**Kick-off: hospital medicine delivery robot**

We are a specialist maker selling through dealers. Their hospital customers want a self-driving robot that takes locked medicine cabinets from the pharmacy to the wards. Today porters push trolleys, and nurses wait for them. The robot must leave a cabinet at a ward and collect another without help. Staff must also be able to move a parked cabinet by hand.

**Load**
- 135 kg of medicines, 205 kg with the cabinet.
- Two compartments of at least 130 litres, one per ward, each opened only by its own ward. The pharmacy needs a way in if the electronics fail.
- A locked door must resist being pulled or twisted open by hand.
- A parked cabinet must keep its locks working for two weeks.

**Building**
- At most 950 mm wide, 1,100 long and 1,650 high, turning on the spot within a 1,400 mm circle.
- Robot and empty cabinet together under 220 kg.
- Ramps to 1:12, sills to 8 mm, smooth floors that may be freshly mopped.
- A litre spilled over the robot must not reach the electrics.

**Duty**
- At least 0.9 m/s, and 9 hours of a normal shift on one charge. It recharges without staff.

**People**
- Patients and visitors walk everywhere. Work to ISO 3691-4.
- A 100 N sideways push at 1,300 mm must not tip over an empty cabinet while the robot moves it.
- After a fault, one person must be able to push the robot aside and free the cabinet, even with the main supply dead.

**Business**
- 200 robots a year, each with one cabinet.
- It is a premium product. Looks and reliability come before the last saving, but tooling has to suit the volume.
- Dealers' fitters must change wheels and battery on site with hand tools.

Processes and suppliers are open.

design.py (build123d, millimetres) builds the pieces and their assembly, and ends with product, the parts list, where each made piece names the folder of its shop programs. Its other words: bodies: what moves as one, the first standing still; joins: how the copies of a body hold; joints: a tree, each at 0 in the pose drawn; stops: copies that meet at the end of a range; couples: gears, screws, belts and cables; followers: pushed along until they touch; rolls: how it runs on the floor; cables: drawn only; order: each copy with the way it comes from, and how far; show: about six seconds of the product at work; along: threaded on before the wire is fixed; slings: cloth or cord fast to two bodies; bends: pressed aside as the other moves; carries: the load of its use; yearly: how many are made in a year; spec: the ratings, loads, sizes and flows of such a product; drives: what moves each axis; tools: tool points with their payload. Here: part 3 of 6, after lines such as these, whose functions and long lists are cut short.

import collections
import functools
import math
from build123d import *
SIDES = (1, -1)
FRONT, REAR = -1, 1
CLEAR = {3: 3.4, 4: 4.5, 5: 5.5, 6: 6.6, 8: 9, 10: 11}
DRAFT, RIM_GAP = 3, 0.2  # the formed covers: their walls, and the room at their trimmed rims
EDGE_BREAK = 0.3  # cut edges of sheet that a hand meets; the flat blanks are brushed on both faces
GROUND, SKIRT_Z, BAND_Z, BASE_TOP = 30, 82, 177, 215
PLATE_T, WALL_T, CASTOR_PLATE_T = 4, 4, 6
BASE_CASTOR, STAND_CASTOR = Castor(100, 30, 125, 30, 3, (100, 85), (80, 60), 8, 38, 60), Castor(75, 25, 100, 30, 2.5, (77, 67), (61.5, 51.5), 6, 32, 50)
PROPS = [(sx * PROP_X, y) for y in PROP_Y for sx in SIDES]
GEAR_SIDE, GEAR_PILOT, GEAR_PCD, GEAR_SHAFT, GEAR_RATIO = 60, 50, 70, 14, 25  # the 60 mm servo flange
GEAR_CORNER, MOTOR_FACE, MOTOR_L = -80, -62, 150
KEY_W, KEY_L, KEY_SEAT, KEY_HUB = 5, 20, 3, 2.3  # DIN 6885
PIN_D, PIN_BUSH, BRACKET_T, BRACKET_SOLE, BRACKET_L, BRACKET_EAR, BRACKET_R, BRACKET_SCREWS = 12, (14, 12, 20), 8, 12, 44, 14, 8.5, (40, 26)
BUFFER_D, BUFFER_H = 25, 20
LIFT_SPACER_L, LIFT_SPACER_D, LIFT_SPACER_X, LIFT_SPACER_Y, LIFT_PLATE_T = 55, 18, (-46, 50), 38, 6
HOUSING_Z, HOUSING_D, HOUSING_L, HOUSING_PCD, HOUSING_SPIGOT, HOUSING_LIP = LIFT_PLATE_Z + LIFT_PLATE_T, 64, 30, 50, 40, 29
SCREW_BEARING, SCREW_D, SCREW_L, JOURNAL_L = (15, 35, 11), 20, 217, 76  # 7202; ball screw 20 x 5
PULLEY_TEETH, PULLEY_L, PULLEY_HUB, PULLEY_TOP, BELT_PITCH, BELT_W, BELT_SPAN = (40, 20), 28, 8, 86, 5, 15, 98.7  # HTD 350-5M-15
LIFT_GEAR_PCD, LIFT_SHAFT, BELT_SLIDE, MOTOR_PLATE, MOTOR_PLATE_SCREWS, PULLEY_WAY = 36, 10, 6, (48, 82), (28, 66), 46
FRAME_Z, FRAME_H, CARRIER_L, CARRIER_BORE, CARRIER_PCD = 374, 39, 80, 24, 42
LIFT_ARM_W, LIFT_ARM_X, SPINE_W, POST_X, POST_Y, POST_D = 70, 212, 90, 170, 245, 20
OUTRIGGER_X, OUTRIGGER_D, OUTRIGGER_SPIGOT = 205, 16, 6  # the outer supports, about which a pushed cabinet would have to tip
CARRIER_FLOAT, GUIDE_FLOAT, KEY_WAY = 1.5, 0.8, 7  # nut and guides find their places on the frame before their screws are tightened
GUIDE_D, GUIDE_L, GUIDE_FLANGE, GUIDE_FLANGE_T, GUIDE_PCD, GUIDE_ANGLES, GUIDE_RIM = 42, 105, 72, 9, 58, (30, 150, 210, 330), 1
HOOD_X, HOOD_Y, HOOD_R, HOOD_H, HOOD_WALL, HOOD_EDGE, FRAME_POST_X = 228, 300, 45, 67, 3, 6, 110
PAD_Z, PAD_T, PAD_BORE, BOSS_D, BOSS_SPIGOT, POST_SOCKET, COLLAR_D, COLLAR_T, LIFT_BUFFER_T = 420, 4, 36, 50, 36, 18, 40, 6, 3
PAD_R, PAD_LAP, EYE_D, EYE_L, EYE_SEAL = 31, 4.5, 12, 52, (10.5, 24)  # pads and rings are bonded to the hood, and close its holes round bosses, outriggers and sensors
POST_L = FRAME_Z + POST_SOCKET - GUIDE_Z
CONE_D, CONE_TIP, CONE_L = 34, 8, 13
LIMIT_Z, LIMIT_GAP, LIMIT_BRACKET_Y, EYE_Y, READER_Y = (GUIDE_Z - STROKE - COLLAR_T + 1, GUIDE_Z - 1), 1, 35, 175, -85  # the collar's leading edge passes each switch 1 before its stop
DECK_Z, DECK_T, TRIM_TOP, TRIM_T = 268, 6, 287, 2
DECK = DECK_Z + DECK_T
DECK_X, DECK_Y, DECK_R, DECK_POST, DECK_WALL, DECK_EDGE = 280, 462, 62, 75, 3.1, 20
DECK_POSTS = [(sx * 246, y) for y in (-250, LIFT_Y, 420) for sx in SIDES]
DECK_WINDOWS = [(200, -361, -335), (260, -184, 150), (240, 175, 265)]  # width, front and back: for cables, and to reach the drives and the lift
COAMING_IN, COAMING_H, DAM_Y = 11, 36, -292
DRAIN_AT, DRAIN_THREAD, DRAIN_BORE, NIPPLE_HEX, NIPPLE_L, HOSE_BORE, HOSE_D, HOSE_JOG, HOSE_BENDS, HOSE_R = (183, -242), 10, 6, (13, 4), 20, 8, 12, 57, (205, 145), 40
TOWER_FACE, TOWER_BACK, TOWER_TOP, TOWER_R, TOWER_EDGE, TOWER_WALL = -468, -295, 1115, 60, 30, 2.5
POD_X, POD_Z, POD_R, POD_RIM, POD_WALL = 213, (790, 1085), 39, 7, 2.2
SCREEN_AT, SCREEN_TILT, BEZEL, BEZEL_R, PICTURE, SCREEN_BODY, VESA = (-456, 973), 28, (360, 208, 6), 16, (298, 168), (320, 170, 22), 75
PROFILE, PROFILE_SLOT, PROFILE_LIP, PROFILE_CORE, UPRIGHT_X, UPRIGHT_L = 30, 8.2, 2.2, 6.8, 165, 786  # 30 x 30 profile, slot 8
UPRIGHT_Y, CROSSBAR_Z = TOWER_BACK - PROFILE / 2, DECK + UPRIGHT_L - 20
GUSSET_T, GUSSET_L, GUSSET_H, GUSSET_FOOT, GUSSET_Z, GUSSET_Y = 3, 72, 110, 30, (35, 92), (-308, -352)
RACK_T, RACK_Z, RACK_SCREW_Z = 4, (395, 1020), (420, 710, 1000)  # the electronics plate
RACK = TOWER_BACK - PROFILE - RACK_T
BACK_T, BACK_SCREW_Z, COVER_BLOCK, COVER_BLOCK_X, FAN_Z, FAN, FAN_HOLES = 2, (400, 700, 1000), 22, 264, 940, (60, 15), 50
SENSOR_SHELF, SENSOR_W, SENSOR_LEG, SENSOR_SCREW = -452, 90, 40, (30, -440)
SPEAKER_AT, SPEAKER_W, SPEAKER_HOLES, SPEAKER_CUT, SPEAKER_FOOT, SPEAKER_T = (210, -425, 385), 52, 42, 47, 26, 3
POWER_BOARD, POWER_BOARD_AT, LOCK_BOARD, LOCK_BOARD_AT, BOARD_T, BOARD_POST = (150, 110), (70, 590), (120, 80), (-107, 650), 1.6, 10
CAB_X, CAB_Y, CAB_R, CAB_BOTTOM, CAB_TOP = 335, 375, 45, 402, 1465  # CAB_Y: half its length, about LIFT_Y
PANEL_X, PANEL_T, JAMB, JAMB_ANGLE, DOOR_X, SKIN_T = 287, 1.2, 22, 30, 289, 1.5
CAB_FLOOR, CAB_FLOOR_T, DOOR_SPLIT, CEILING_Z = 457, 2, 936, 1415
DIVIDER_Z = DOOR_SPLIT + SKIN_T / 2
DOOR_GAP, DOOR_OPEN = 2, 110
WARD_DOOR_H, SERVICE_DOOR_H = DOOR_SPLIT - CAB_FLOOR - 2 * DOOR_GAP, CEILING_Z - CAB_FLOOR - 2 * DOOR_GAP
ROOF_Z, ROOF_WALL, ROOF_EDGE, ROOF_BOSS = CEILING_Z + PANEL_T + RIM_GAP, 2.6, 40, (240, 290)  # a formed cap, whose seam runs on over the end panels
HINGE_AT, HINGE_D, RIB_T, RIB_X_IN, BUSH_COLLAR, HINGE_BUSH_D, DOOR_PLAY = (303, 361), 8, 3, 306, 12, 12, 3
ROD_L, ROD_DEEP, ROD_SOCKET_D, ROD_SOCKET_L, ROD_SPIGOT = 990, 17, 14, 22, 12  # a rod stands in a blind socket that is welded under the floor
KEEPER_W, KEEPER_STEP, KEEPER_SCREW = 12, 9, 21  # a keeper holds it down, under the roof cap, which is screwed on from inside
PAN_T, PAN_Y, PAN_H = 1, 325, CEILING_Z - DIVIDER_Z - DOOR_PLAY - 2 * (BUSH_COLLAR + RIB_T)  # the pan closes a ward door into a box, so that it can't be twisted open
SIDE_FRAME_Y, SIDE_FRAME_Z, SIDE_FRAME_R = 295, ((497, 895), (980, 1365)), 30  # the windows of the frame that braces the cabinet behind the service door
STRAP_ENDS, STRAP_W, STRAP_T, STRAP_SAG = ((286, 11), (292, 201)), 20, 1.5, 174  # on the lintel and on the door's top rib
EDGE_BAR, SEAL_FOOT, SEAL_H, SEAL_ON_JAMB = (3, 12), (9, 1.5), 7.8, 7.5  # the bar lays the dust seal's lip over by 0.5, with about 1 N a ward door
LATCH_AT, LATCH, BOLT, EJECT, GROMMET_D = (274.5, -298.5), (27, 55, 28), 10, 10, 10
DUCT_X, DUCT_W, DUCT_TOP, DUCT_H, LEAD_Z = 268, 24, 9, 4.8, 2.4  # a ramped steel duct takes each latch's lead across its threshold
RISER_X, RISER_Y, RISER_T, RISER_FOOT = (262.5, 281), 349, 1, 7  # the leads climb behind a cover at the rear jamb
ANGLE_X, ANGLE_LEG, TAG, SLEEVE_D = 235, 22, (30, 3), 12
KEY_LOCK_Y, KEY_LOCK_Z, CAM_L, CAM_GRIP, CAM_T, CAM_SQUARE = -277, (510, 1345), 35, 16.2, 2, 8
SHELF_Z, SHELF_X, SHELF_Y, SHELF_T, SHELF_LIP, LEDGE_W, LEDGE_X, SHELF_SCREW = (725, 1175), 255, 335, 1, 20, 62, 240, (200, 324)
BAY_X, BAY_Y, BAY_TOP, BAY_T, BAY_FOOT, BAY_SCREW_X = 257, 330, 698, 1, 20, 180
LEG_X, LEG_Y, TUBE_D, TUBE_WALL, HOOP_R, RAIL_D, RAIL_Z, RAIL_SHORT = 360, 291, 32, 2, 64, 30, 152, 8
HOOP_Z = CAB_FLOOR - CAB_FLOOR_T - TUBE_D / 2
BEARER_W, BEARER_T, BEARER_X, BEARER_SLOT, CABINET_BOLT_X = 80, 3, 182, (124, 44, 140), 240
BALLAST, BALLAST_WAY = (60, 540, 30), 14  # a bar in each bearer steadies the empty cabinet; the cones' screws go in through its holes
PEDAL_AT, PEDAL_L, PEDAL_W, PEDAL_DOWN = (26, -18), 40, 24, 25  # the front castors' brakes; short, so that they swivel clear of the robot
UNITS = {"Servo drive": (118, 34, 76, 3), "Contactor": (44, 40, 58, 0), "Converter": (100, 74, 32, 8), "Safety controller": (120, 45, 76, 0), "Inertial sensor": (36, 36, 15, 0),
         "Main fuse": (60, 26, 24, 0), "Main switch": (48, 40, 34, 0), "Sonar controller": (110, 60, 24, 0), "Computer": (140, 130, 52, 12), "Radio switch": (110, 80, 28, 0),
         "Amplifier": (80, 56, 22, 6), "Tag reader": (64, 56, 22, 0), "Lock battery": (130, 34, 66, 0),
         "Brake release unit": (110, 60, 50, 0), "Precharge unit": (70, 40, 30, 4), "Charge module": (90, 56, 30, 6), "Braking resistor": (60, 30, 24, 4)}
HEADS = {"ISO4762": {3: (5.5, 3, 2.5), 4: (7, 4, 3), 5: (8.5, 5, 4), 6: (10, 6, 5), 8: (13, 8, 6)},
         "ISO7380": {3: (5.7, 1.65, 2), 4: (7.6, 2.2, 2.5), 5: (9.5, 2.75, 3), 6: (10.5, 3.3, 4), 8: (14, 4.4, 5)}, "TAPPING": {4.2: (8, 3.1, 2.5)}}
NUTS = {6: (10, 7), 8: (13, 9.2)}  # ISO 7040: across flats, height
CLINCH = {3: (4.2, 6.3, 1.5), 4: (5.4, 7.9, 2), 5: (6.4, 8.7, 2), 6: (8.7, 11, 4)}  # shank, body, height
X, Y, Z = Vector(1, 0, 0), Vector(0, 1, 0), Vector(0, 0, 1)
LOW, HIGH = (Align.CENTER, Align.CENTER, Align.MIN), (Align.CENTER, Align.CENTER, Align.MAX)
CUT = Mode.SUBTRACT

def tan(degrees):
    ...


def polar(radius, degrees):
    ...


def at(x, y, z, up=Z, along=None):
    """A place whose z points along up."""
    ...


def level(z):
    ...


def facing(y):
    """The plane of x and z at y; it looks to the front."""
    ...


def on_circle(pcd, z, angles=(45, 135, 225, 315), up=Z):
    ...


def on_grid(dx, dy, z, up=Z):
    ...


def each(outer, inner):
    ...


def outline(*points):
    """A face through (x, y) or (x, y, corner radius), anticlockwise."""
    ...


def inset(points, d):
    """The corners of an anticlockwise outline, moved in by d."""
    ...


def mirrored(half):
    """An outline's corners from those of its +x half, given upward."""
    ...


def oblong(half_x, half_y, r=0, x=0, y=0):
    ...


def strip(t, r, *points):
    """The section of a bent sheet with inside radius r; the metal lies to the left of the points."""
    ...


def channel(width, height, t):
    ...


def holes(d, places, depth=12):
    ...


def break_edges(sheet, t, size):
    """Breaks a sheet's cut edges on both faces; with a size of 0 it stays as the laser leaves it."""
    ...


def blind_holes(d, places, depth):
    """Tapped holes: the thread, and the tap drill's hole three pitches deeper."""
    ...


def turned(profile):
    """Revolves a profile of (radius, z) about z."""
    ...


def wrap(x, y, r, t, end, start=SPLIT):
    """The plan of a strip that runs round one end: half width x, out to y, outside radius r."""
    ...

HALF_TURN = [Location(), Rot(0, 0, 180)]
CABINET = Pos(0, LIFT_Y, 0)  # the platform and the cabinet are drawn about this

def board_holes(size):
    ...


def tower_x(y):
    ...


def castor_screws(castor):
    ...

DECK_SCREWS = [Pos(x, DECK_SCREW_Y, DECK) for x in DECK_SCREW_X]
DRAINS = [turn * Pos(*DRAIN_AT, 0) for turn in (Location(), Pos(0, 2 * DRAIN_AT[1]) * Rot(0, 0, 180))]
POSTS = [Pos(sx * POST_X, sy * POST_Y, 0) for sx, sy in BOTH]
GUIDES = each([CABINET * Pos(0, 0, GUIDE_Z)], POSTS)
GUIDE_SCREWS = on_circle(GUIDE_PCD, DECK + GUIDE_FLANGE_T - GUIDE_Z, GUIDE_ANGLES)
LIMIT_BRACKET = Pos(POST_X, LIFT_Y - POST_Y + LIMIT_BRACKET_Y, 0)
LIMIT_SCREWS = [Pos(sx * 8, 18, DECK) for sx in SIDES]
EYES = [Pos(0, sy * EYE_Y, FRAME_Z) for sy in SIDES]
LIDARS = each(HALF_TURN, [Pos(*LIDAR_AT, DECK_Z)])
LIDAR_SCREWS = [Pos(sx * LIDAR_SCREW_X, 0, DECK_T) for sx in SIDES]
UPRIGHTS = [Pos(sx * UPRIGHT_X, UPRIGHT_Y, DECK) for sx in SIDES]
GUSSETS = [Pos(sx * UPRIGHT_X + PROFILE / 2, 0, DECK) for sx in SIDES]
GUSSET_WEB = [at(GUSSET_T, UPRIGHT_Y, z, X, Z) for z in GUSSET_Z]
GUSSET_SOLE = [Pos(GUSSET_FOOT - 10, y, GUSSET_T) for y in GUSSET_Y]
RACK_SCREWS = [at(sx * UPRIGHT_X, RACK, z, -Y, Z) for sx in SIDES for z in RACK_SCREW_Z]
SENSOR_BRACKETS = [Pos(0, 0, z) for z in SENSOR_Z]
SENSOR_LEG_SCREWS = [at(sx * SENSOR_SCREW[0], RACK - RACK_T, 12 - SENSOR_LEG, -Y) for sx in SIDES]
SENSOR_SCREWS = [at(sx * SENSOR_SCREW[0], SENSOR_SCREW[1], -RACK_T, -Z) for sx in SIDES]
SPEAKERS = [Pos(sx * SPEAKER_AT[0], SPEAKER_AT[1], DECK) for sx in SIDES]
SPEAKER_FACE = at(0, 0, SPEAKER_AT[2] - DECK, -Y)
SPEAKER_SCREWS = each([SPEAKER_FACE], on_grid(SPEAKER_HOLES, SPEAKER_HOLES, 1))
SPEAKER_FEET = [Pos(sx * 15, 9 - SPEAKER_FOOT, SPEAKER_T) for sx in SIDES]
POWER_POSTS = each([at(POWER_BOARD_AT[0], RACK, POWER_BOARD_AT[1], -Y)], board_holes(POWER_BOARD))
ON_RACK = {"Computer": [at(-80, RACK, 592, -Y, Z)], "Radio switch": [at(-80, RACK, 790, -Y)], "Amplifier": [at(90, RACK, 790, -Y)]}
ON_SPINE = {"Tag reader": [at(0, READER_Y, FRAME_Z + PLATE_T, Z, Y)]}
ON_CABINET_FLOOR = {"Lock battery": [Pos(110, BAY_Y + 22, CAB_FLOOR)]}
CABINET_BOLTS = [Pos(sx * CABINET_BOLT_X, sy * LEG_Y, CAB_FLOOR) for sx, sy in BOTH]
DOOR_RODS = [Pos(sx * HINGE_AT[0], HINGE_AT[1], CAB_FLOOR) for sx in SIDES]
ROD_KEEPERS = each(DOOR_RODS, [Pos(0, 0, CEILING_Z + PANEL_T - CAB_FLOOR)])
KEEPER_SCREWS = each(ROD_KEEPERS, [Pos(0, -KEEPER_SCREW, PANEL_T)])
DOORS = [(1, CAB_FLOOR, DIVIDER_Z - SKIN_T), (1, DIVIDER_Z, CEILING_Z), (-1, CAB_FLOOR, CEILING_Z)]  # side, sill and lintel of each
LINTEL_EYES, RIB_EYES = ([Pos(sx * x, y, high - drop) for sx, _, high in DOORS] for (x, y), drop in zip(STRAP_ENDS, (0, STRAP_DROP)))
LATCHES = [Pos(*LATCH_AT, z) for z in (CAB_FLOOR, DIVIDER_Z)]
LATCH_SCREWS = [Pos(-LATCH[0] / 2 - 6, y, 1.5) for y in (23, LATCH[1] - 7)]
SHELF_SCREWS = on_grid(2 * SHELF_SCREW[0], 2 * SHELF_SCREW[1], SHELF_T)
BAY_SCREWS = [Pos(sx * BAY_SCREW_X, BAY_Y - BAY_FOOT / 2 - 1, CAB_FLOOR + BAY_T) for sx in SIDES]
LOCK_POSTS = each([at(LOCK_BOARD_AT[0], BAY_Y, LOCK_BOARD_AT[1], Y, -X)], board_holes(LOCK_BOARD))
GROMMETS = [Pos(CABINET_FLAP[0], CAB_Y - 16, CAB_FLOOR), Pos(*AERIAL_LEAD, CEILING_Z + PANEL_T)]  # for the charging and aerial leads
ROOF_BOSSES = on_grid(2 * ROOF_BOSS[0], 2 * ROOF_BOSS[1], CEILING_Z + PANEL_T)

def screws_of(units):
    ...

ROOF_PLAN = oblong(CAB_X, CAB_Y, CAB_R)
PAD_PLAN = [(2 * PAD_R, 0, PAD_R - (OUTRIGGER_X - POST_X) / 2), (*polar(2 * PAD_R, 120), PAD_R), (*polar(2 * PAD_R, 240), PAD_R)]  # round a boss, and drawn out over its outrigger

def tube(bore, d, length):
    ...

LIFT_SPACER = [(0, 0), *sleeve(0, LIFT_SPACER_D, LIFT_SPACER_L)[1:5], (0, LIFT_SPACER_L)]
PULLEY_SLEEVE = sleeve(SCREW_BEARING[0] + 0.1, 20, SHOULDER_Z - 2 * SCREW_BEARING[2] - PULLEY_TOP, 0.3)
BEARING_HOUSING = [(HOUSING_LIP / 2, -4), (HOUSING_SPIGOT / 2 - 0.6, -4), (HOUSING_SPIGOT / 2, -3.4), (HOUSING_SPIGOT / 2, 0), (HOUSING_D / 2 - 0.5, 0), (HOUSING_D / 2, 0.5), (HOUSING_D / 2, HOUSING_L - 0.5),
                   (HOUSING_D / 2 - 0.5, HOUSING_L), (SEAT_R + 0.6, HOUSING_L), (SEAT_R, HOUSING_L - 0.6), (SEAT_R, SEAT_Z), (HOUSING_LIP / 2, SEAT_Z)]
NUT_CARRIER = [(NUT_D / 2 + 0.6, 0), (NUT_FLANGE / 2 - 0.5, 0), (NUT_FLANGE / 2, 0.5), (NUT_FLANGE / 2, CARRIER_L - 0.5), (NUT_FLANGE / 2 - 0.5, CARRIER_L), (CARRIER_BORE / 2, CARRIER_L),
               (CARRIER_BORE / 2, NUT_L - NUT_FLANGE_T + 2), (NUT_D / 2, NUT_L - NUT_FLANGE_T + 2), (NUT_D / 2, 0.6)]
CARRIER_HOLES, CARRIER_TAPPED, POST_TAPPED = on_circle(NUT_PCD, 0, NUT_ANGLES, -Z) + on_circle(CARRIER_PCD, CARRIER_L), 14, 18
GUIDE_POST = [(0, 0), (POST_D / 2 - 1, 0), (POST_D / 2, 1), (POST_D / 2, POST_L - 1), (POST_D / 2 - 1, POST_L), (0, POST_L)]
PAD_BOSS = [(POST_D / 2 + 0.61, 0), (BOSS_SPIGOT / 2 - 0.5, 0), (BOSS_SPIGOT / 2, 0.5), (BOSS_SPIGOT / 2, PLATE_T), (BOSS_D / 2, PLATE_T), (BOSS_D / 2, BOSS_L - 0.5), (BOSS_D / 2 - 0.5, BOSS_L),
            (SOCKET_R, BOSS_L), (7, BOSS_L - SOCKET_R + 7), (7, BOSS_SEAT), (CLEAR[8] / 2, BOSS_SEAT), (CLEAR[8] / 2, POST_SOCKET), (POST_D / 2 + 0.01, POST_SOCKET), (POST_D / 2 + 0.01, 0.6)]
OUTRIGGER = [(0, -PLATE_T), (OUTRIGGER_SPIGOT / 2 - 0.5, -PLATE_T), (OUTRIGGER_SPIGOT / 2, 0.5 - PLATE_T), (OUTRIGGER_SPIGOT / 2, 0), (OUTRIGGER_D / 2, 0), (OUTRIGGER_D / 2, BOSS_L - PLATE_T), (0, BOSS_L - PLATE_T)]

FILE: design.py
def make_lift_buffer():
    return tube(POST_D + 2, GUIDE_D, LIFT_BUFFER_T)


def make_lift_spacer():
    with BuildPart() as part:
        turned(LIFT_SPACER)
        blind_holes(8, [at(0, 0, 0, -Z), Pos(0, 0, LIFT_SPACER_L)], POST_TAPPED)
    return part.part


def make_pulley_sleeve():
    with BuildPart() as part:
        turned(PULLEY_SLEEVE)
    return part.part


def make_bearing_housing():
    with BuildPart() as part:
        turned(BEARING_HOUSING)
        holes(CLEAR[5], on_circle(HOUSING_PCD, 0), HOUSING_L)
    return part.part


def make_bearing_cap():
    with BuildPart() as part:
        Cylinder(HOUSING_D / 2, PLATE_T, align=LOW)
        Hole(HOUSING_LIP / 2)
        holes(CLEAR[5], on_circle(HOUSING_PCD, 0))
    return part.part


def make_nut_carrier():
    with BuildPart() as part:
        turned(NUT_CARRIER)
        blind_holes(6, CARRIER_HOLES, CARRIER_TAPPED)
    return part.part


def make_guide_post():
    with BuildPart() as part:
        turned(GUIDE_POST)
        blind_holes(8, [at(0, 0, 0, -Z), Pos(0, 0, POST_L)], POST_TAPPED)
    return part.part


def make_lift_spine():
    with BuildPart() as part:
        extrude(facing(0) * channel(SPINE_W, FRAME_H, PLATE_T).moved(Pos(0, FRAME_Z)), POST_Y - LIFT_ARM_W / 2, both=True)
        Hole(CARRIER_BORE / 2)
        holes(6 + 2 * CARRIER_FLOAT, on_circle(CARRIER_PCD, FRAME_Z))
        holes(EYE_D, EYES)
        holes(4, screws_of(ON_SPINE))
        holes(14, [Pos(0, READER_Y + UNITS["Tag reader"][0] / 2 - 8, FRAME_Z)])  # cable way
    return part.part


def make_lift_arm():
    with BuildPart() as part:
        extrude(Plane.YZ * channel(LIFT_ARM_W, FRAME_H, PLATE_T), LIFT_ARM_X, both=True)
        fillet(part.edges().filter_by(Axis.Y).group_by(Axis.Z)[-1], 10)
        holes(BOSS_SPIGOT + 0.3, [Pos(sx * POST_X, 0) for sx in SIDES])
        holes(OUTRIGGER_SPIGOT + 0.3, [Pos(sx * OUTRIGGER_X, 0) for sx in SIDES])
        holes(KEY_WAY, each([Pos(sx * POST_X, 0) for sx in SIDES], on_circle(GUIDE_PCD, 0, GUIDE_ANGLES)))  # a key reaches the guides' screws
        holes(4, [Pos(sx * FRAME_POST_X, 0) for sx in SIDES])
    return part.part


def make_pad_boss():
    with BuildPart() as part:
        turned(PAD_BOSS)
    return part.part


def make_deck_pad():
    with BuildPart() as part:
        extrude(outline(*PAD_PLAN), PAD_T)
        Hole(PAD_BORE / 2)
    return part.part


def make_sensor_seal():
    return tube(*EYE_SEAL, PAD_T)  # it is stretched over the sensor's plain nose


def make_outrigger():
    with BuildPart() as part:
        turned(OUTRIGGER)
    return part.part


def make_limit_bracket():
    with BuildPart() as part:
        extrude(Plane.YZ * strip(WALL_T, WALL_T, (28, DECK_Z), (0, DECK_Z), (0, LIMIT_Z[0] - 10)), 15, both=True)
        holes(8, [at(0, 0, z, Y) for z in LIMIT_Z])
        holes(4, LIMIT_SCREWS)
    return part.part


def make_deck_plate():
    plan = inset(mirrored([(tower_x(TOWER_FACE), TOWER_FACE, TOWER_R), (DECK_X, TOWER_BACK), (DECK_X, DECK_Y, DECK_R)]), TRIM_T)
    with BuildPart() as part:
        with BuildSketch(level(DECK_Z)):
            add(outline(*plan))
            for width, front, back in DECK_WINDOWS:
                with Locations((0, (front + back) / 2)):
                    RectangleRounded(width, back - front, 12, mode=CUT)
        extrude(amount=DECK_T)
        holes(GUIDE_D + 2 * GUIDE_FLOAT + 0.4, each([CABINET * Pos(0, 0, DECK)], POSTS))
        holes(DRAIN_THREAD, each(DRAINS, [Pos(0, 0, DECK)]))
        holes(CLEAR[8], UPRIGHTS + [Pos(x, y, DECK) for x, y in PROPS])
        holes(CLEAR[6], each(HALF_TURN, DECK_SCREWS))
        holes(CLEAR[4], each([LIMIT_BRACKET], LIMIT_SCREWS))
        holes(CLEAR[3], each(LIDARS, LIDAR_SCREWS))
        holes(5, each(GUIDES, GUIDE_SCREWS) + each(GUSSETS, GUSSET_SOLE), GUIDE_FLANGE_T + DECK_T)
        holes(4, [Pos(x, y, DECK) for x, y in DECK_POSTS] + each(SPEAKERS, SPEAKER_FEET))
    return part.part


def make_coaming():
    with BuildPart() as part:
        extrude(level(DECK) * wrap(HOOD_X - COAMING_IN, HOOD_Y - COAMING_IN, HOOD_R - COAMING_IN, TRIM_T, REAR, 0), COAMING_H)
    return part.part


def make_deck_dam():
    with BuildPart() as part:
        extrude(facing(DAM_Y) * outline(*mirrored([(DECK_X - TRIM_T, DECK), (DECK_X - TRIM_T, TRIM_TOP)])), TRIM_T)
    return part.part


# ================================================================ tower frame

PROFILE_GROOVE = [(PROFILE / 2, -PROFILE_SLOT / 2), (PROFILE / 2 - PROFILE_LIP, -PROFILE_SLOT / 2), (PROFILE / 2 - PROFILE_LIP, -8.25), (10.3, -8.25), (6, -4.2)]
PROFILE_SIDE = [*PROFILE_GROOVE, *[(u, -v) for u, v in PROFILE_GROOVE[::-1]], (PROFILE / 2, PROFILE / 2 - 1), (PROFILE / 2 - 1, PROFILE / 2)]
PROFILE_OUTLINE = [(c * u - s * v, s * u + c * v) for c, s in ((1, 0), (0, 1), (-1, 0), (0, -1)) for u, v in PROFILE_SIDE]
CROSSBAR_L, PROFILE_TAPPED = 2 * UPRIGHT_X - PROFILE, 22


def make_upright():
    with BuildPart() as part:
        extrude(outline(*PROFILE_OUTLINE), UPRIGHT_L)
        Hole(PROFILE_CORE / 2)
        holes(8, [Pos(0, 0)], PROFILE_TAPPED)
        holes(PROFILE_SLOT, [at(0, 0, CROSSBAR_Z - DECK, X)], PROFILE)
    return part.part


def make_crossbar():
    with BuildPart() as part:
        extrude(outline(*PROFILE_OUTLINE), CROSSBAR_L)
        Hole(PROFILE_CORE / 2)
        holes(8, [Pos(0, 0), Pos(0, 0, CROSSBAR_L)], PROFILE_TAPPED)
    return part.part


def make_gusset():
    back, tip = TOWER_BACK - 1, TOWER_BACK - GUSSET_L
    with BuildPart() as part:
        extrude(facing(back) * strip(GUSSET_T, GUSSET_T, (0, GUSSET_H), (0, 0), (GUSSET_FOOT, 0)), back - tip)
        extrude(Plane.YZ * outline((tip, 22), (TOWER_BACK - PROFILE + 2, GUSSET_H), (tip, GUSSET_H)), GUSSET_T, mode=CUT)
        holes(CLEAR[5], GUSSET_WEB + GUSSET_SOLE, 5)
    return part.part


def make_electronics_plate():
    with BuildPart() as part:
        with BuildSketch(facing(RACK)):
            add(outline(*oblong(UPRIGHT_X + PROFILE / 2, (RACK_Z[1] - RACK_Z[0]) / 2, 6, y=sum(RACK_Z) / 2)))
            with Locations((0, FAN_Z)):
                RectangleRounded(220, 110, 15, mode=CUT)
        extrude(amount=-RACK_T)
        holes(CLEAR[5], RACK_SCREWS)
        holes(4, screws_of(ON_RACK) + each(SENSOR_BRACKETS, SENSOR_LEG_SCREWS))
        holes(3, POWER_POSTS)
    return part.part


def make_cover_block():
    side = DECK_X - TOWER_WALL - COVER_BLOCK_X
    with BuildPart() as part:
        extrude(Plane.XZ * outline((-10, -COVER_BLOCK), (side - COVER_BLOCK * tan(DRAFT), -COVER_BLOCK), (side, 0), (-10, 0)), COVER_BLOCK / 2, both=True)
        holes(5, [Pos(0, 0)], 12)
    return part.part


def make_screen_bracket():
    web, foot, deep = SCREEN_BODY[0] / 2 + 1, BEZEL[0] / 2 - 3, SCREEN_BODY[2]
    with BuildPart() as part:
        extrude(Plane.XZ * strip(2, 2, (foot, -POD_WALL), (web, -POD_WALL), (web, -deep), (-web, -deep), (-web, -POD_WALL), (-foot, -POD_WALL)), VESA / 2 + 12, both=True)
        holes(CLEAR[4], on_grid(VESA, VESA, -deep))  # VESA 75
        Hole(20)
    return part.part


def make_sensor_bracket():
    with BuildPart() as part:
        extrude(Plane.YZ * strip(RACK_T, RACK_T, (RACK, -SENSOR_LEG), (RACK, 0), (SENSOR_SHELF, 0)), SENSOR_W / 2, both=True)
        holes(CLEAR[4], SENSOR_LEG_SCREWS + SENSOR_SCREWS, 5)
    return part.part

def make_speaker_bracket():
    top = SPEAKER_AT[2] - DECK + SPEAKER_W / 2 + 3
    with BuildPart() as part:
        extrude(Plane.YZ * strip(SPEAKER_T, SPEAKER_T, (-SPEAKER_FOOT, 0), (SPEAKER_T, 0), (SPEAKER_T, top)), SPEAKER_W / 2 + 1, both=True)
        holes(SPEAKER_CUT, [SPEAKER_FACE])
        holes(3, SPEAKER_SCREWS)
        holes(CLEAR[4], SPEAKER_FEET, 5)
    return part.part


def board(size):
    with BuildPart() as part:
        Box(*size, BOARD_T, align=LOW)
        holes(3.2, board_holes(size))
    return part.part


def make_power_board():
    return board(POWER_BOARD)


def make_lock_board():
    return board(LOCK_BOARD)


# ================================================================ cabinet inside


def make_bearer():
    saddle, rise = TUBE_D / 2 + 0.05, HOOP_Z - PAD_Z
    with BuildPart() as part:
        extrude(Plane.XZ * channel(BEARER_W, rise + TUBE_D / 2, BEARER_T), LEG_Y - 11, both=True)
        holes(2 * saddle, [at(0, s * LEG_Y, rise, X) for s in SIDES], BEARER_W)
        holes(CLEAR[6], [Pos(POST_X - BEARER_X, s * POST_Y) for s in SIDES], 5)
        with BuildSketch():  # slots between the pads, through which the ballast is welded in
            with GridLocations(0, BEARER_SLOT[2], 1, 3):
                SlotOverall(*BEARER_SLOT[:2], rotation=90)
        extrude(amount=BEARER_T, mode=CUT)
    return part.part


def make_ballast_bar():
    with BuildPart() as part:
        Box(*BALLAST, align=LOW)
        holes(BALLAST_WAY, [Pos(POST_X - BEARER_X, s * POST_Y) for s in SIDES], BALLAST[2])
    return part.part


LOCATING_CONE = [(0, -CONE_L), (CONE_TIP / 2, -CONE_L), (CONE_D / 2 - 0.6, -0.6), (CONE_D / 2 - 0.6, 0), (0, 0)]


def make_locating_cone():
    with BuildPart() as part:
        turned(LOCATING_CONE)
        Hole(3)
    return part.part


JAMB_NOTCH = (PANEL_X - 25, CAB_Y - 25)  # floor and divider clear the panels' return flanges


def hinge_corner(gap, notch_x=JAMB_NOTCH[0]):
    """The plan of a shelf's rear +x corner, which carries the doors' rod."""
    x, y = CAB_X - SKIN_T - gap, CAB_Y - SKIN_T - gap
    return [(x, y, CAB_R - SKIN_T - gap), (PANEL_X + 1, y), (PANEL_X - 8, JAMB_NOTCH[1], 3), (notch_x, JAMB_NOTCH[1], 2)]


def make_cabinet_floor():
    notch_x = PANEL_X - 13  # it lies close to the jambs, under the latches' leads
    rear = [*hinge_corner(0, notch_x), (notch_x, CAB_Y - PANEL_T)]
    with BuildPart() as part:
        extrude(level(CAB_FLOOR) * outline(*mirrored([(p[0], -p[1], *p[2:]) for p in rear[::-1]] + rear)), -CAB_FLOOR_T)
        holes(CLEAR[8], CABINET_BOLTS)
        holes(ROD_SPIGOT, DOOR_RODS)
        holes(CLINCH[4][0], BAY_SCREWS + screws_of(ON_CABINET_FLOOR))
        holes(CLINCH[3][0], each(LATCHES[:1], LATCH_SCREWS))
        holes(GROMMET_D, GROMMETS[:1])
    return part.part


def make_divider():
    bend, end, (notch_x, notch_y) = 2 * SKIN_T, CAB_Y - PANEL_T, JAMB_NOTCH
    plan = [(-notch_x, bend - end), (notch_x, bend - end), (notch_x, -notch_y, 3), (RIB_X_IN, -notch_y, 3), (CAB_X - SKIN_T - 2, 25 - notch_y, 3), *hinge_corner(2), (notch_x, end - bend), (-notch_x, end - bend)]
    with BuildPart() as part:
        extrude(level(DIVIDER_Z) * outline(*plan), -SKIN_T)
        for s in SIDES:  # spot-welded to the end panels
            extrude(Plane((0, 0, 0), Y * s, X * s) * strip(SKIN_T, SKIN_T, (end, DIVIDER_Z - 22), (end, DIVIDER_Z), (end - bend - 1, DIVIDER_Z)), notch_x, both=True)
        holes(HINGE_D + 0.4, each(DOOR_RODS[:1], [Pos(0, 0, DIVIDER_Z - CAB_FLOOR)]))
        holes(CLINCH[3][0], each(LATCHES[1:], LATCH_SCREWS))
        holes(CLINCH[5][0], LINTEL_EYES[:1])
    return part.part


def make_side_frame():
    wall = CAB_Y - PANEL_T
    with BuildPart() as part:
        with BuildSketch(Plane.YZ.offset(-JAMB_NOTCH[0])):
            add(outline(*mirrored([(wall, CAB_FLOOR), (wall, CEILING_Z)])))
            for low, high in SIDE_FRAME_Z:
                with Locations((0, (low + high) / 2)):
                    RectangleRounded(2 * SIDE_FRAME_Y, high - low, SIDE_FRAME_R, mode=CUT)
            with Locations(*[(-wall, z) for z in KEY_LOCK_Z]):  # the cam keepers are welded into these slots
                Rectangle(2 * (wall + KEY_LOCK_Y - CAM_L - 4), RIB_T + 0.1, mode=CUT)
        extrude(amount=-PANEL_T)
    return part.part


def make_divider_angle():
    top = DIVIDER_Z - SKIN_T
    with BuildPart() as part:  # it stiffens the divider's free edge
        extrude(Plane.XZ * strip(SKIN_T, SKIN_T, (ANGLE_X, top - ANGLE_LEG), (ANGLE_X, top), (ANGLE_X - ANGLE_LEG, top)), CAB_Y - 5, both=True)
    return part.part


def make_lead_duct():
    front = LATCH_AT[1] + LATCH[1] + 0.5
    with BuildPart() as part:
        extrude(facing(RISER_Y) * strip(PANEL_T, 1.5, *mirrored([(DUCT_W / 2, 0), (DUCT_TOP / 2, DUCT_H)])[::-1]), RISER_Y - front)
    return part.part


def make_lead_riser():
    _, sill, lintel = DOORS[0]
    with BuildPart() as part:
        extrude(level(RISER_FOOT) * strip(RISER_T, 1.5, (RISER_X[0], CAB_Y - PANEL_T), (RISER_X[0], RISER_Y), (RISER_X[1], RISER_Y)), lintel - sill - RISER_FOOT)
    return part.part


def make_flag_rib():
    wall, top = CAB_Y - PANEL_T, CAB_FLOOR - CAB_FLOOR_T
    with BuildPart() as part:  # it backs the panel where the flag is screwed on
        extrude(Plane.YZ * outline((wall, CAB_BOTTOM + 2), (wall, top), (LEG_Y + 22, top), (LEG_Y + 22, top - 8, 4), (wall - 8, CAB_BOTTOM + 2, 4)), RIB_T / 2, both=True)
    return part.part


def make_ceiling(edge=EDGE_BREAK):
    with BuildPart() as part:
        extrude(level(CEILING_Z) * outline(*ROOF_PLAN), PANEL_T)
        break_edges(part, PANEL_T, edge)
        holes(HINGE_D + 0.4, ROD_KEEPERS)
        holes(CLINCH[4][0], KEEPER_SCREWS)
        holes(CLEAR[4], ROOF_BOSSES)
        holes(CLINCH[5][0], LINTEL_EYES[1:])
        holes(GROMMET_D, GROMMETS[1:])
    return part.part


ROOF_BOSS_L = CAB_TOP - ROOF_WALL - CEILING_Z - PANEL_T


def make_roof_boss():
    with BuildPart() as part:
        Cylinder(10, ROOF_BOSS_L, align=LOW)
        holes(3.3, [Pos(0, 0)], 18)
    return part.part


def make_shelf_ledge():
    wall = CAB_Y - PANEL_T
    with BuildPart() as part:
        extrude(Plane.YZ * strip(2, 2, (wall, -22), (wall, 0), (wall - LEDGE_W, 0)), LEDGE_X, both=True)
        holes(CLINCH[4][0], SHELF_SCREWS[2:])
    return part.part


def make_shelf():
    with BuildPart() as part:
        section = strip(SHELF_T, 1.5, (-SHELF_X, SHELF_LIP), (-SHELF_X, 0), (SHELF_X, 0), (SHELF_X, SHELF_LIP))  # its lips keep the goods on
        extrude(Plane.XZ * section, SHELF_Y, both=True)
        holes(CLEAR[4], SHELF_SCREWS)
    return part.part


def make_bay_cover():
    back, bend, foot = CAB_Y - PANEL_T - 1, 1.5 + BAY_T, CAB_FLOOR + BAY_T
    with BuildPart() as part:
        extrude(Plane.YZ * strip(BAY_T, 1.5, (back, BAY_TOP), (BAY_Y, BAY_TOP), (BAY_Y, foot), (BAY_Y - BAY_FOOT, foot)), BAY_X - bend, both=True)
        for s in SIDES:
            cheek = strip(BAY_T, 1.5, *[(s * x, y) for x, y in ((BAY_X - bend - 1, BAY_Y), (BAY_X, BAY_Y), (BAY_X, back))[::s]])
            extrude(level(foot + 14) * cheek, BAY_TOP - foot - 18)  # the latch leads pass under it
        holes(CLEAR[4], BAY_SCREWS, 5)
        holes(CLINCH[3][0], LOCK_POSTS, 5)
    return part.part


def door_plan(*inner):
    """A flat piece that fits into a door's skin; its inner edge runs from the hinge to the edge bar."""
    x, y = CAB_X - SKIN_T, CAB_Y - SKIN_T
    return outline((DOOR_X, -y), (x, -y, CAB_R - SKIN_T), (x, y, CAB_R - SKIN_T), (DOOR_X + 0.5, y), *inner) - Pos(DOOR_X, -y) * outline(*oblong(EDGE_BAR[0] + 0.3, EDGE_BAR[1] + 0.3))


def rib(*front):
    eye_x, eye_y = STRAP_ENDS[1]
    ear = [(RIB_X_IN, eye_y + 22, 5), (eye_x - 10, eye_y + 10, 6), (eye_x - 10, eye_y - 10, 6), (RIB_X_IN, eye_y - 22, 5)]
    with BuildPart() as part:
        with BuildSketch():
            add(door_plan(HINGE_AT, (RIB_X_IN, HINGE_AT[1] - 8), *ear, *front))
            with Locations(HINGE_AT):
                Circle(9.5)
                Circle(HINGE_BUSH_D / 2, mode=CUT)
        extrude(amount=RIB_T / 2, both=True)
        holes(CLINCH[5][0], [Pos(eye_x, eye_y)])
    return part.part


def make_door_rib():
    bolt_x, face = LATCH_AT[0], LATCH_AT[1] - 1.5
    return rib((RIB_X_IN, face, 6), (bolt_x + 6.5, face), (bolt_x + 6.5, face - 11, 1), (bolt_x - 5.5, face - 11, 1), (bolt_x - 5.5, face), (bolt_x - 15, face, 3), (bolt_x - 15, face - 23, 4), (DOOR_X, face - 23, 6))


def make_service_rib():
    return rib((RIB_X_IN, 25 - JAMB_NOTCH[1], 10), (DOOR_X, -JAMB_NOTCH[1], 10))


def make_door_pan():
    skin, web = CAB_X - SKIN_T, RIB_X_IN + 1
    with BuildPart() as part:
        extrude(strip(PAN_T, 1.5, (skin, PAN_Y), (web, PAN_Y), (web, -PAN_Y), (skin, -PAN_Y)), PAN_H)
    return part.part


def make_door_baffle():
    inner, end = JAMB_NOTCH[0] + PANEL_T + DOOR_GAP, JAMB_NOTCH[1] + 2
    with BuildPart() as part:  # it carries the divider on to the service door, so that the compartments are shut off from each other
        extrude(door_plan((DOOR_X + 0.5, end, 3), (inner, end, 3), (inner, -end, 3), (DOOR_X, -end, 3)), SKIN_T / 2, both=True, dir=Z)
        holes(HINGE_D + 2, [Pos(*HINGE_AT)])
    return part.part


def edge_bar(length):
    with BuildPart() as part:
        Box(*EDGE_BAR, length, align=LOW)
    return part.part


def make_ward_door_bar():
    return edge_bar(WARD_DOOR_H)


def make_service_door_bar():
    return edge_bar(SERVICE_DOOR_H)


BUSH_R = HINGE_BUSH_D / 2 + 0.045
HINGE_BUSH = [(HINGE_D / 2 + 0.1, -BUSH_COLLAR), (8, -BUSH_COLLAR), (8, 0), (BUSH_R, 0), (BUSH_R, RIB_T + 2), (BUSH_R - 0.6, RIB_T + 3), (HINGE_D / 2 + 0.1, RIB_T + 3)]
ROD_BORE, SPIGOT_R = HINGE_D + 0.2, ROD_SPIGOT / 2 - 0.1
ROD_SOCKET = [(0, -ROD_SOCKET_L), (ROD_SOCKET_D / 2, -ROD_SOCKET_L), (ROD_SOCKET_D / 2, -CAB_FLOOR_T), (SPIGOT_R, -CAB_FLOOR_T), (SPIGOT_R, -0.3), (SPIGOT_R - 0.3, 0),
              (ROD_BORE / 2 + 0.6, 0), (ROD_BORE / 2, -0.6), (ROD_BORE / 2, -ROD_DEEP), (0, -ROD_DEEP)]


def make_hinge_bush():
    with BuildPart() as part:
        turned(HINGE_BUSH)
    return part.part


def make_door_rod():
    with BuildPart() as part:
        Cylinder(HINGE_D / 2, ROD_L, align=LOW)
    return part.part


def make_rod_socket():
    with BuildPart() as part:
        turned(ROD_SOCKET)
    return part.part


def make_rod_keeper():
    rise = CAB_FLOOR - ROD_DEEP + ROD_L + 0.3 - CEILING_Z - PANEL_T
    with BuildPart() as part:
        extrude(Plane.YZ * strip(PANEL_T, 1.5, (-KEEPER_SCREW - 7, 0), (-KEEPER_STEP, 0), (-KEEPER_STEP, rise), (HINGE_D / 2 - 1, rise)), KEEPER_W / 2, both=True)
        holes(CLEAR[4], [Pos(0, -KEEPER_SCREW)])
    return part.part


SEAL_SECTION = [(-SEAL_FOOT[0] / 2, 0), (SEAL_FOOT[0] / 2, 0), (SEAL_FOOT[0] / 2, SEAL_FOOT[1]), (-1, SEAL_H), (-1.7, SEAL_H - 0.5), (3, SEAL_FOOT[1]), (-SEAL_FOOT[0] / 2, SEAL_FOOT[1])]


def make_door_seal():
    with BuildPart() as part:
        extrude(outline(*SEAL_SECTION), SERVICE_DOOR_H / 2, both=True)
    return part.part


def make_cam_keeper():
    wall, cam, tip = PANEL_T - CAB_Y, CAM_GRIP - CAB_X - 0.2, KEY_LOCK_Y - CAM_L
    root = -JAMB_NOTCH[0]
    with BuildPart() as part:
        plan = outline((root + 100, wall), (root + 100, wall + 8, 4), (root - 4, tip - 5, 10), (cam, tip - 5, 2), (cam, tip + 12, 2), (cam - 10, tip + 12, 2), (cam - 10, tip - 27, 6), (root, tip - 27, 6), (root, wall))
        extrude(plan, RIB_T / 2, both=True)
    return part.part


# ================================================================ bought parts

SCREWS = {  # each screw's standard, thread and length; all that go into metal are set with medium thread locker
    "Castor arm screw": ("ISO4762", 8, 16), "Castor screw": ("ISO4762", 8, 10), "Nose screw": ("ISO4762", 8, 50), "Terminal screw": ("ISO4762", 4, 6),
    "Bracket screw": ("ISO7380", 6, 16), "Buffer screw": ("ISO7380", 6, 10), "Gearbox screw": ("ISO4762", 5, 65), "Wheel screw": ("ISO4762", 6, 18),
    "Lift plate screw": ("ISO4762", 8, 20), "Spacer screw": ("ISO7380", 8, 20), "Housing screw": ("ISO4762", 5, 40), "Lift motor screw": ("ISO7380", 4, 10), "Motor plate screw": ("ISO4762", 5, 10),
    "Nut screw": ("ISO4762", 6, 20), "Carrier screw": ("ISO4762", 6, 18), "Guide screw": ("ISO4762", 5, 16), "Collar screw": ("ISO7380", 8, 20), "Post screw": ("ISO4762", 8, 20),
    "Lift hood screw": ("ISO7380", 4, 10), "Prop screw": ("ISO7380", 8, 20), "Limit screw": ("ISO4762", 4, 10), "Battery screw": ("ISO4762", 6, 12),
    "Floor unit screw": ("ISO4762", 4, 6), "Tray unit screw": ("ISO4762", 4, 6), "Rack unit screw": ("ISO4762", 4, 6), "Reader screw": ("ISO4762", 4, 6), "Lock battery screw": ("ISO4762", 4, 6),
    "Tray screw": ("ISO4762", 4, 10), "Bumper screw": ("ISO7380", 4, 10), "Charger screw": ("ISO4762", 4, 8), "Contact screw": ("ISO4762", 4, 6), "Flap screw": ("ISO7380", 3, 12),
    "Hood screw": ("ISO7380", 4, 10), "Deck screw": ("ISO4762", 6, 16), "Lidar screw": ("ISO4762", 3, 12), "Deck cover screw": ("ISO7380", 4, 10), "Upright screw": ("ISO7380", 8, 25),
    "Crossbar screw": ("ISO7380", 8, 45), "Gusset screw": ("ISO7380", 5, 10), "Sole screw": ("ISO4762", 5, 8), "Rack screw": ("ISO7380", 5, 10), "Back screw": ("ISO7380", 5, 10),
    "Shell screw": ("ISO7380", 4, 10), "Fan screw": ("TAPPING", 4.2, 25), "Sensor screw": ("ISO4762", 4, 10), "Sensor leg screw": ("ISO4762", 4, 8), "Screen screw": ("ISO4762", 4, 8),
    "Speaker screw": ("ISO7380", 3, 5), "Speaker foot screw": ("ISO4762", 4, 8), "Board screw": ("ISO4762", 3, 6), "Foot bolt": ("ISO7380", 6, 16), "Cone screw": ("ISO4762", 6, 16),
    "Cabinet bolt": ("ISO7380", 8, 45),
    "Arch screw": ("ISO7380", 4, 5), "Keeper screw": ("ISO7380", 4, 5), "Latch screw": ("ISO4762", 3, 5), "Flag screw": ("ISO7380", 4, 8), "Socket screw": ("ISO7380", 3, 6),
    "Shelf screw": ("ISO7380", 4, 6), "Bay screw": ("ISO7380", 4, 6), "Roof screw": ("TAPPING", 4.2, 16), "Cam screw": ("ISO7380", 5, 8), "Strap screw": ("ISO7380", 5, 6)}


@functools.cache
def standard_screw(standard, d, length):
    head, height, key = HEADS[standard][d]
    r = head / 2
    crown = [(r, height - 0.1 * d), (r - 0.1 * d, height)] if standard == "ISO4762" else [(r, 0.15 * height), (0.8 * r, 0.65 * height), (0.45 * r, height)]
    with BuildPart() as part:
        turned([(0, -length), (0.4 * d, -length), (d / 2, 0.1 * d - length), (d / 2, 0), (r, 0), *crown, (0, height)])
        with BuildSketch(level(height)):
            RegularPolygon(key / 2, 6, major_radius=False)
        extrude(amount=-0.6 * height, mode=CUT)
    return part.part


def make_screw(name):
    return standard_screw(*SCREWS[name])


def make_lock_nut(d):
    flats, height = NUTS[d]
    with BuildPart() as part:
        with BuildSketch():
            RegularPolygon(flats / 2, 6, major_radius=False)
        extrude(amount=0.74 * height)
        Cylinder(0.46 * flats, height, align=LOW)
        Hole(d / 2)
    return part.part


def make_clinch_nut(d):
    shank, body, height = CLINCH[d]
    with BuildPart() as part:
        Cylinder(body / 2, height, align=LOW)
        Cylinder(shank / 2, 0.9, align=HIGH)
        Hole(d / 2)
    return part.part


def make_insert():
    with BuildPart() as part:
        Cylinder(2.5, 8, align=HIGH)
        Hole(2)
    return part.part


def make_standoff(d, length, stud):
    with BuildPart() as part:
        with BuildSketch():
            RegularPolygon(0.9 * d, 6, major_radius=False)
        extrude(amount=length)
        Cylinder(d / 2, stud, align=HIGH)
        holes(d, [Pos(0, 0, length)], min(length - 3, 9))
    return part.part


def make_grommet():
    r, t = GROMMET_D / 2, CAB_FLOOR_T
    with BuildPart() as part:
        turned([(2.5, -t - 1.5), (r, -t - 1.5), (r + 1, -t), (r, -t), (r, 0), (r + 2, 0), (r + 1.5, 1.5), (2.5, 1.5)])
    return part.part


def make_drain_nipple():
    flats, thick = NIPPLE_HEX
    with BuildPart() as part:  # its barbs aren't drawn
        Cylinder(DRAIN_THREAD / 2, DECK_T, align=LOW)
        with BuildSketch():
            RegularPolygon(flats / 2, 6, major_radius=False)
        extrude(amount=-thick)
        Cylinder(HOSE_BORE / 2 + 0.1, NIPPLE_L, align=HIGH)
        Hole(DRAIN_BORE / 2)
    return part.part


def make_drain_hose():
    top = DECK_Z - NIPPLE_HEX[1] - 1
    with BuildPart() as part:  # it steps out round the rocker
        with BuildLine(Plane.XZ) as path:
            FilletPolyline((0, top), (0, HOSE_BENDS[0]), (HOSE_JOG, HOSE_BENDS[1]), (HOSE_JOG, GROUND - 2), radius=HOSE_R)
        with BuildSketch(level(top)):
            Circle(HOSE_D / 2)
            Circle(HOSE_BORE / 2, mode=CUT)
        sweep(path=path.line)
    return part.part


def make_slot_nut():
    with BuildPart() as part:
        extrude(Plane.YZ * outline(*mirrored([(5.4, -4.4), (7.5, -2.2), (7.5, 0), (3.9, 0), (3.9, 1.5)])), 8, both=True)
        Hole(2.5)
    return part.part


def make_circlip(inner, outer, t, gap):
    with BuildPart() as part:
        add(tube(inner, outer, t))
        Box(gap, outer, t, align=(Align.CENTER, Align.MAX, Align.MIN), mode=CUT)
    return part.part


def make_key():
    with BuildPart() as part:
        with BuildSketch(Plane.YZ.offset(-KEY_SEAT)):
            SlotOverall(KEY_L, KEY_W, rotation=90)
        extrude(amount=KEY_W)
    return part.part


def ring_split(size):
    return size[0] + 0.32 * (size[1] - size[0])


def make_inner_ring(size):
    return tube(size[0], ring_split(size), size[2])


def make_outer_ring(size):
    with BuildPart() as part:
        add(tube(ring_split(size) + 0.2, size[1], size[2]))
        holes(size[1] - 0.25 * (size[1] - size[0]), [Pos(0, 0), Pos(0, 0, size[2])], 0.3)  # the seals lie back
    return part.part


def make_pivot_bush():
    d, length, flange = PIN_BUSH
    with BuildPart() as part:
        Cylinder(flange / 2, 1, align=LOW)
        Cylinder(d / 2, length - 1, align=HIGH)
        Hole(PIN_D / 2 + 0.02)
    return part.part


def make_rocker_buffer():
    with BuildPart() as part:
        Cylinder(BUFFER_D / 2, BUFFER_H, align=LOW)
        holes(6, [Pos(0, 0)], 7)
    return part.part


# ---- castor: the plate's top at z = 0, the wheel trailing toward +y
PEDAL, PEDAL_PIN = at(0, *PEDAL_AT, -X, Y), 4


def castor_axle(castor):
    return at(0, castor.trail, castor.d / 2 - castor.height, X)


def fork_top(castor):
    return -castor.sheet - 9


def make_castor_top(castor):
    t, race = castor.sheet, castor.race / 2 - 2
    with BuildPart() as part:
        extrude(outline(*oblong(castor.plate[0] / 2, castor.plate[1] / 2, 6)), -t)
        holes(CLEAR[castor.bolt], castor_screws(castor))
        crown, balls = fork_top(castor) - t - 0.2, fork_top(castor) + 4.7  # upper race, and the king pin riveted under the fork
        turned([(0, crown - 2), (5, crown - 2), (7.4, crown), (5, crown), (5, balls), (race, balls), (race - 5, -t), (0, -t)])
    return part.part


def make_castor_fork(castor, brake=False):
    top, axle, half, race = fork_top(castor), castor.d / 2 - castor.height, castor.hub / 2 + castor.sheet, castor.race / 2
    cheek = [(-race, top), (-race, top - 9), (castor.trail + 12, axle - 26, 10), (race + 8, top - 9), (race + 8 * brake, top)]
    with BuildPart() as part:
        extrude(Plane.XZ * strip(castor.sheet, 3, (half, -castor.height), (half, top), (-half, top), (-half, -castor.height)), castor.d, both=True)
        extrude(Plane.YZ * outline(*cheek), castor.d, both=True, mode=Mode.INTERSECT)
        with Locations((0, 0, top)):
            Cone(race, race - 2, 4.5, align=LOW)
            Hole(5.1, 8)
        with Locations(castor_axle(castor)):
            Cylinder(4, 2 * half)
        for s in SIDES:
            with BuildSketch(Plane(castor_axle(castor) * Pos(0, 0, s * half))):
                RegularPolygon(6.4, 6, major_radius=False)
            extrude(amount=s * 5)
        if brake:
            holes(PEDAL_PIN + 0.2, [PEDAL], half)
    return part.part


def make_castor_wheel(castor):
    r, side, hub = castor.d / 2, castor.width / 2, castor.hub / 2 - 0.2
    half = [(r, side, 5), (r - 9.5, side), (r - 12.5, 6), (9, 6), (9, hub), (4.1, hub)]
    with BuildPart() as part:
        turned([*[(p[0], -p[1], *p[2:]) for p in half[::-1]], *half])
    return part.part


def make_brake_pedal():
    with BuildPart() as part:  # trodden down, it stays on the tread; its over-centre spring isn't drawn
        Box(PEDAL_L, 2, PEDAL_W, align=(Align.MIN, Align.CENTER, Align.CENTER))
        Cylinder(3, STAND_CASTOR.hub - 3)
        Cylinder(PEDAL_PIN / 2, STAND_CASTOR.hub + 2 * STAND_CASTOR.sheet)
    return part.part


# ---- wheel gearmotor: the output along z, the motor along -x
MOTOR_AXIS = at(0, 0, GEAR_CORNER, -X)
WHEEL_KEY, OUTPUT_COLLAR = Pos(GEAR_SHAFT / 2, 0, 20), 24


def make_wheel_gearbox():
    square = outline(*oblong(GEAR_SIDE / 2, GEAR_SIDE / 2, 5))
    with BuildPart() as part:
        extrude(square, -8)
        Cylinder(GEAR_PILOT / 2 - 0.01, 3, align=LOW)
        Cylinder(GEAR_SIDE / 2 - 1, -GEAR_CORNER, align=HIGH)
        extrude(MOTOR_AXIS * Pos(0, 0, -GEAR_SIDE / 2) * square, GEAR_SIDE / 2 - MOTOR_FACE)
        holes(GEAR_SHAFT + 0.2, [Pos(0, 0)], 10 - GEAR_CORNER)
        with Locations(MOTOR_AXIS):
            Cylinder(GEAR_SHAFT / 2 + 0.1, -MOTOR_FACE, align=LOW, mode=CUT)
        holes(OUTPUT_COLLAR + 0.2, [Pos(0, 0, -16)], 6.1)
        holes(5, on_circle(GEAR_PCD, 0), 8)
    return part.part


def make_gearbox_shaft():
    with BuildPart() as part:
        turned([(0, GEAR_CORNER - 9.8), (GEAR_SHAFT / 2 - 0.01, GEAR_CORNER - 9.8), (GEAR_SHAFT / 2 - 0.01, 32.5), (GEAR_SHAFT / 2 - 0.5, 33), (0, 33)])
        with Locations((0, 0, -16)):
            Cylinder(OUTPUT_COLLAR / 2, 12)
        add(WHEEL_KEY * make_key(), mode=CUT)
    return part.part


def make_wheel_motor():
    face = MOTOR_AXIS * Pos(0, 0, -MOTOR_FACE)
    with BuildPart() as part:
        extrude(face * outline(*oblong(GEAR_SIDE / 2, GEAR_SIDE / 2, 5)), 8)
        extrude(face * outline(*oblong(GEAR_SIDE / 2 - 0.5, GEAR_SIDE / 2 - 0.5, 14)), MOTOR_L - 25)  # stator and brake
        with Locations(face):
            Cylinder(GEAR_SIDE / 2 - 3, MOTOR_L, align=LOW)  # encoder cap
            Cylinder(GEAR_SHAFT / 2 + 0.1, MOTOR_L - 10, align=LOW, mode=CUT)
        with Locations(*[(MOTOR_FACE - x, 0, GEAR_CORNER + GEAR_SIDE / 2 - 4) for x in (30, MOTOR_L - 14)]):  # power and encoder sockets
            Box(18, 18, 14, align=LOW)
    return part.part


def make_wheel_rotor():
    with BuildPart() as part:
        with Locations(MOTOR_AXIS * Pos(0, 0, GEAR_SHAFT / 2 + 0.5)):
            Cylinder(GEAR_SHAFT / 2, MOTOR_L - MOTOR_FACE - GEAR_SHAFT / 2 - 10.7, align=LOW)
    return part.part


# ---- lift drive
LIFT_KEY = Pos(SCREW_BEARING[0] / 2, 0, PULLEY_TOP - PULLEY_L / 2)
BELT_Z = PULLEY_TOP - (PULLEY_L + PULLEY_HUB) / 2
PULLEY_R = [teeth * BELT_PITCH / math.tau for teeth in PULLEY_TEETH]


def make_lift_motor():
    with BuildPart() as part:
        extrude(outline(*oblong(21, 21, 4)), 62)
        extrude(outline(*oblong(20, 20, 9)), 165)
        Cylinder(18, 185, align=LOW)
        with Locations((0, -17, 90), (0, -17, 174)):
            Box(16, 20, 16)
        holes(LIFT_SHAFT + 0.2, [Pos(0, 0)], 50)
        holes(4, on_circle(LIFT_GEAR_PCD, 0), 9)
    return part.part


def make_lift_motor_shaft():
    with BuildPart() as part:
        with Locations((0, 0, 49.8)):
            Cylinder(LIFT_SHAFT / 2 - 0.01, 85, align=HIGH)
        with Locations((LIFT_SHAFT - 0.5, 0, -LIFT_PLATE_T - 2)):  # the flat for the set screw
            Box(LIFT_SHAFT, LIFT_SHAFT, 30, align=HIGH, mode=CUT)
    return part.part


def pulley(k, bore, hub):
    """A toothed pulley, its hub's end on z = 0."""
    tips = PULLEY_R[k] - 0.57
    with BuildPart() as part:
        with BuildSketch(level(PULLEY_HUB)):
            Circle(tips)
            with PolarLocations(tips - 0.5, PULLEY_TEETH[k]):
                Circle(1.65, mode=CUT)
        extrude(amount=PULLEY_L - PULLEY_HUB)
        with Locations((0, 0, PULLEY_HUB), (0, 0, PULLEY_L - 1.5)):
            Cylinder(tips + 3, 1.5, align=LOW)
        Cylinder(hub / 2, PULLEY_HUB, align=LOW)
        Hole(bore / 2)
        if k:
            holes(4, [at(hub / 2, 0, PULLEY_HUB / 2, X)], hub / 2)
        else:
            Box(bore / 2 + KEY_HUB, KEY_W, PULLEY_L, align=(Align.MIN, Align.CENTER, Align.MIN), mode=CUT)
    return part.part


def make_screw_pulley():
    return pulley(0, SCREW_BEARING[0], 40)


def make_motor_pulley():
    return pulley(1, LIFT_SHAFT, 21)


def make_set_screw():
    with BuildPart() as part:
        Cylinder(2, 6, align=HIGH)
        with BuildSketch():
            RegularPolygon(1, 6, major_radius=False)
        extrude(amount=-2.5, mode=CUT)
    return part.part


def make_lift_belt():
    lean = math.degrees(math.acos((PULLEY_R[0] - PULLEY_R[1]) / BELT_SPAN))
    with BuildPart() as part:
        for out, mode in ((1.17, Mode.ADD), (-0.55, CUT)):  # its back, and the land between its teeth
            (x0, y0), (x1, y1) = (polar(r + out, lean) for r in PULLEY_R)
            with BuildSketch():
                with BuildLine():
                    ThreePointArc((x0, y0), (-PULLEY_R[0] - out, 0), (x0, -y0))
                    Line((x0, -y0), (BELT_SPAN + x1, -y1))
                    ThreePointArc((BELT_SPAN + x1, -y1), (BELT_SPAN + PULLEY_R[1] + out, 0), (BELT_SPAN + x1, y1))
                    Line((BELT_SPAN + x1, y1), (x0, y0))
                make_face()
            extrude(amount=BELT_W / 2, both=True, mode=mode)
    return part.part
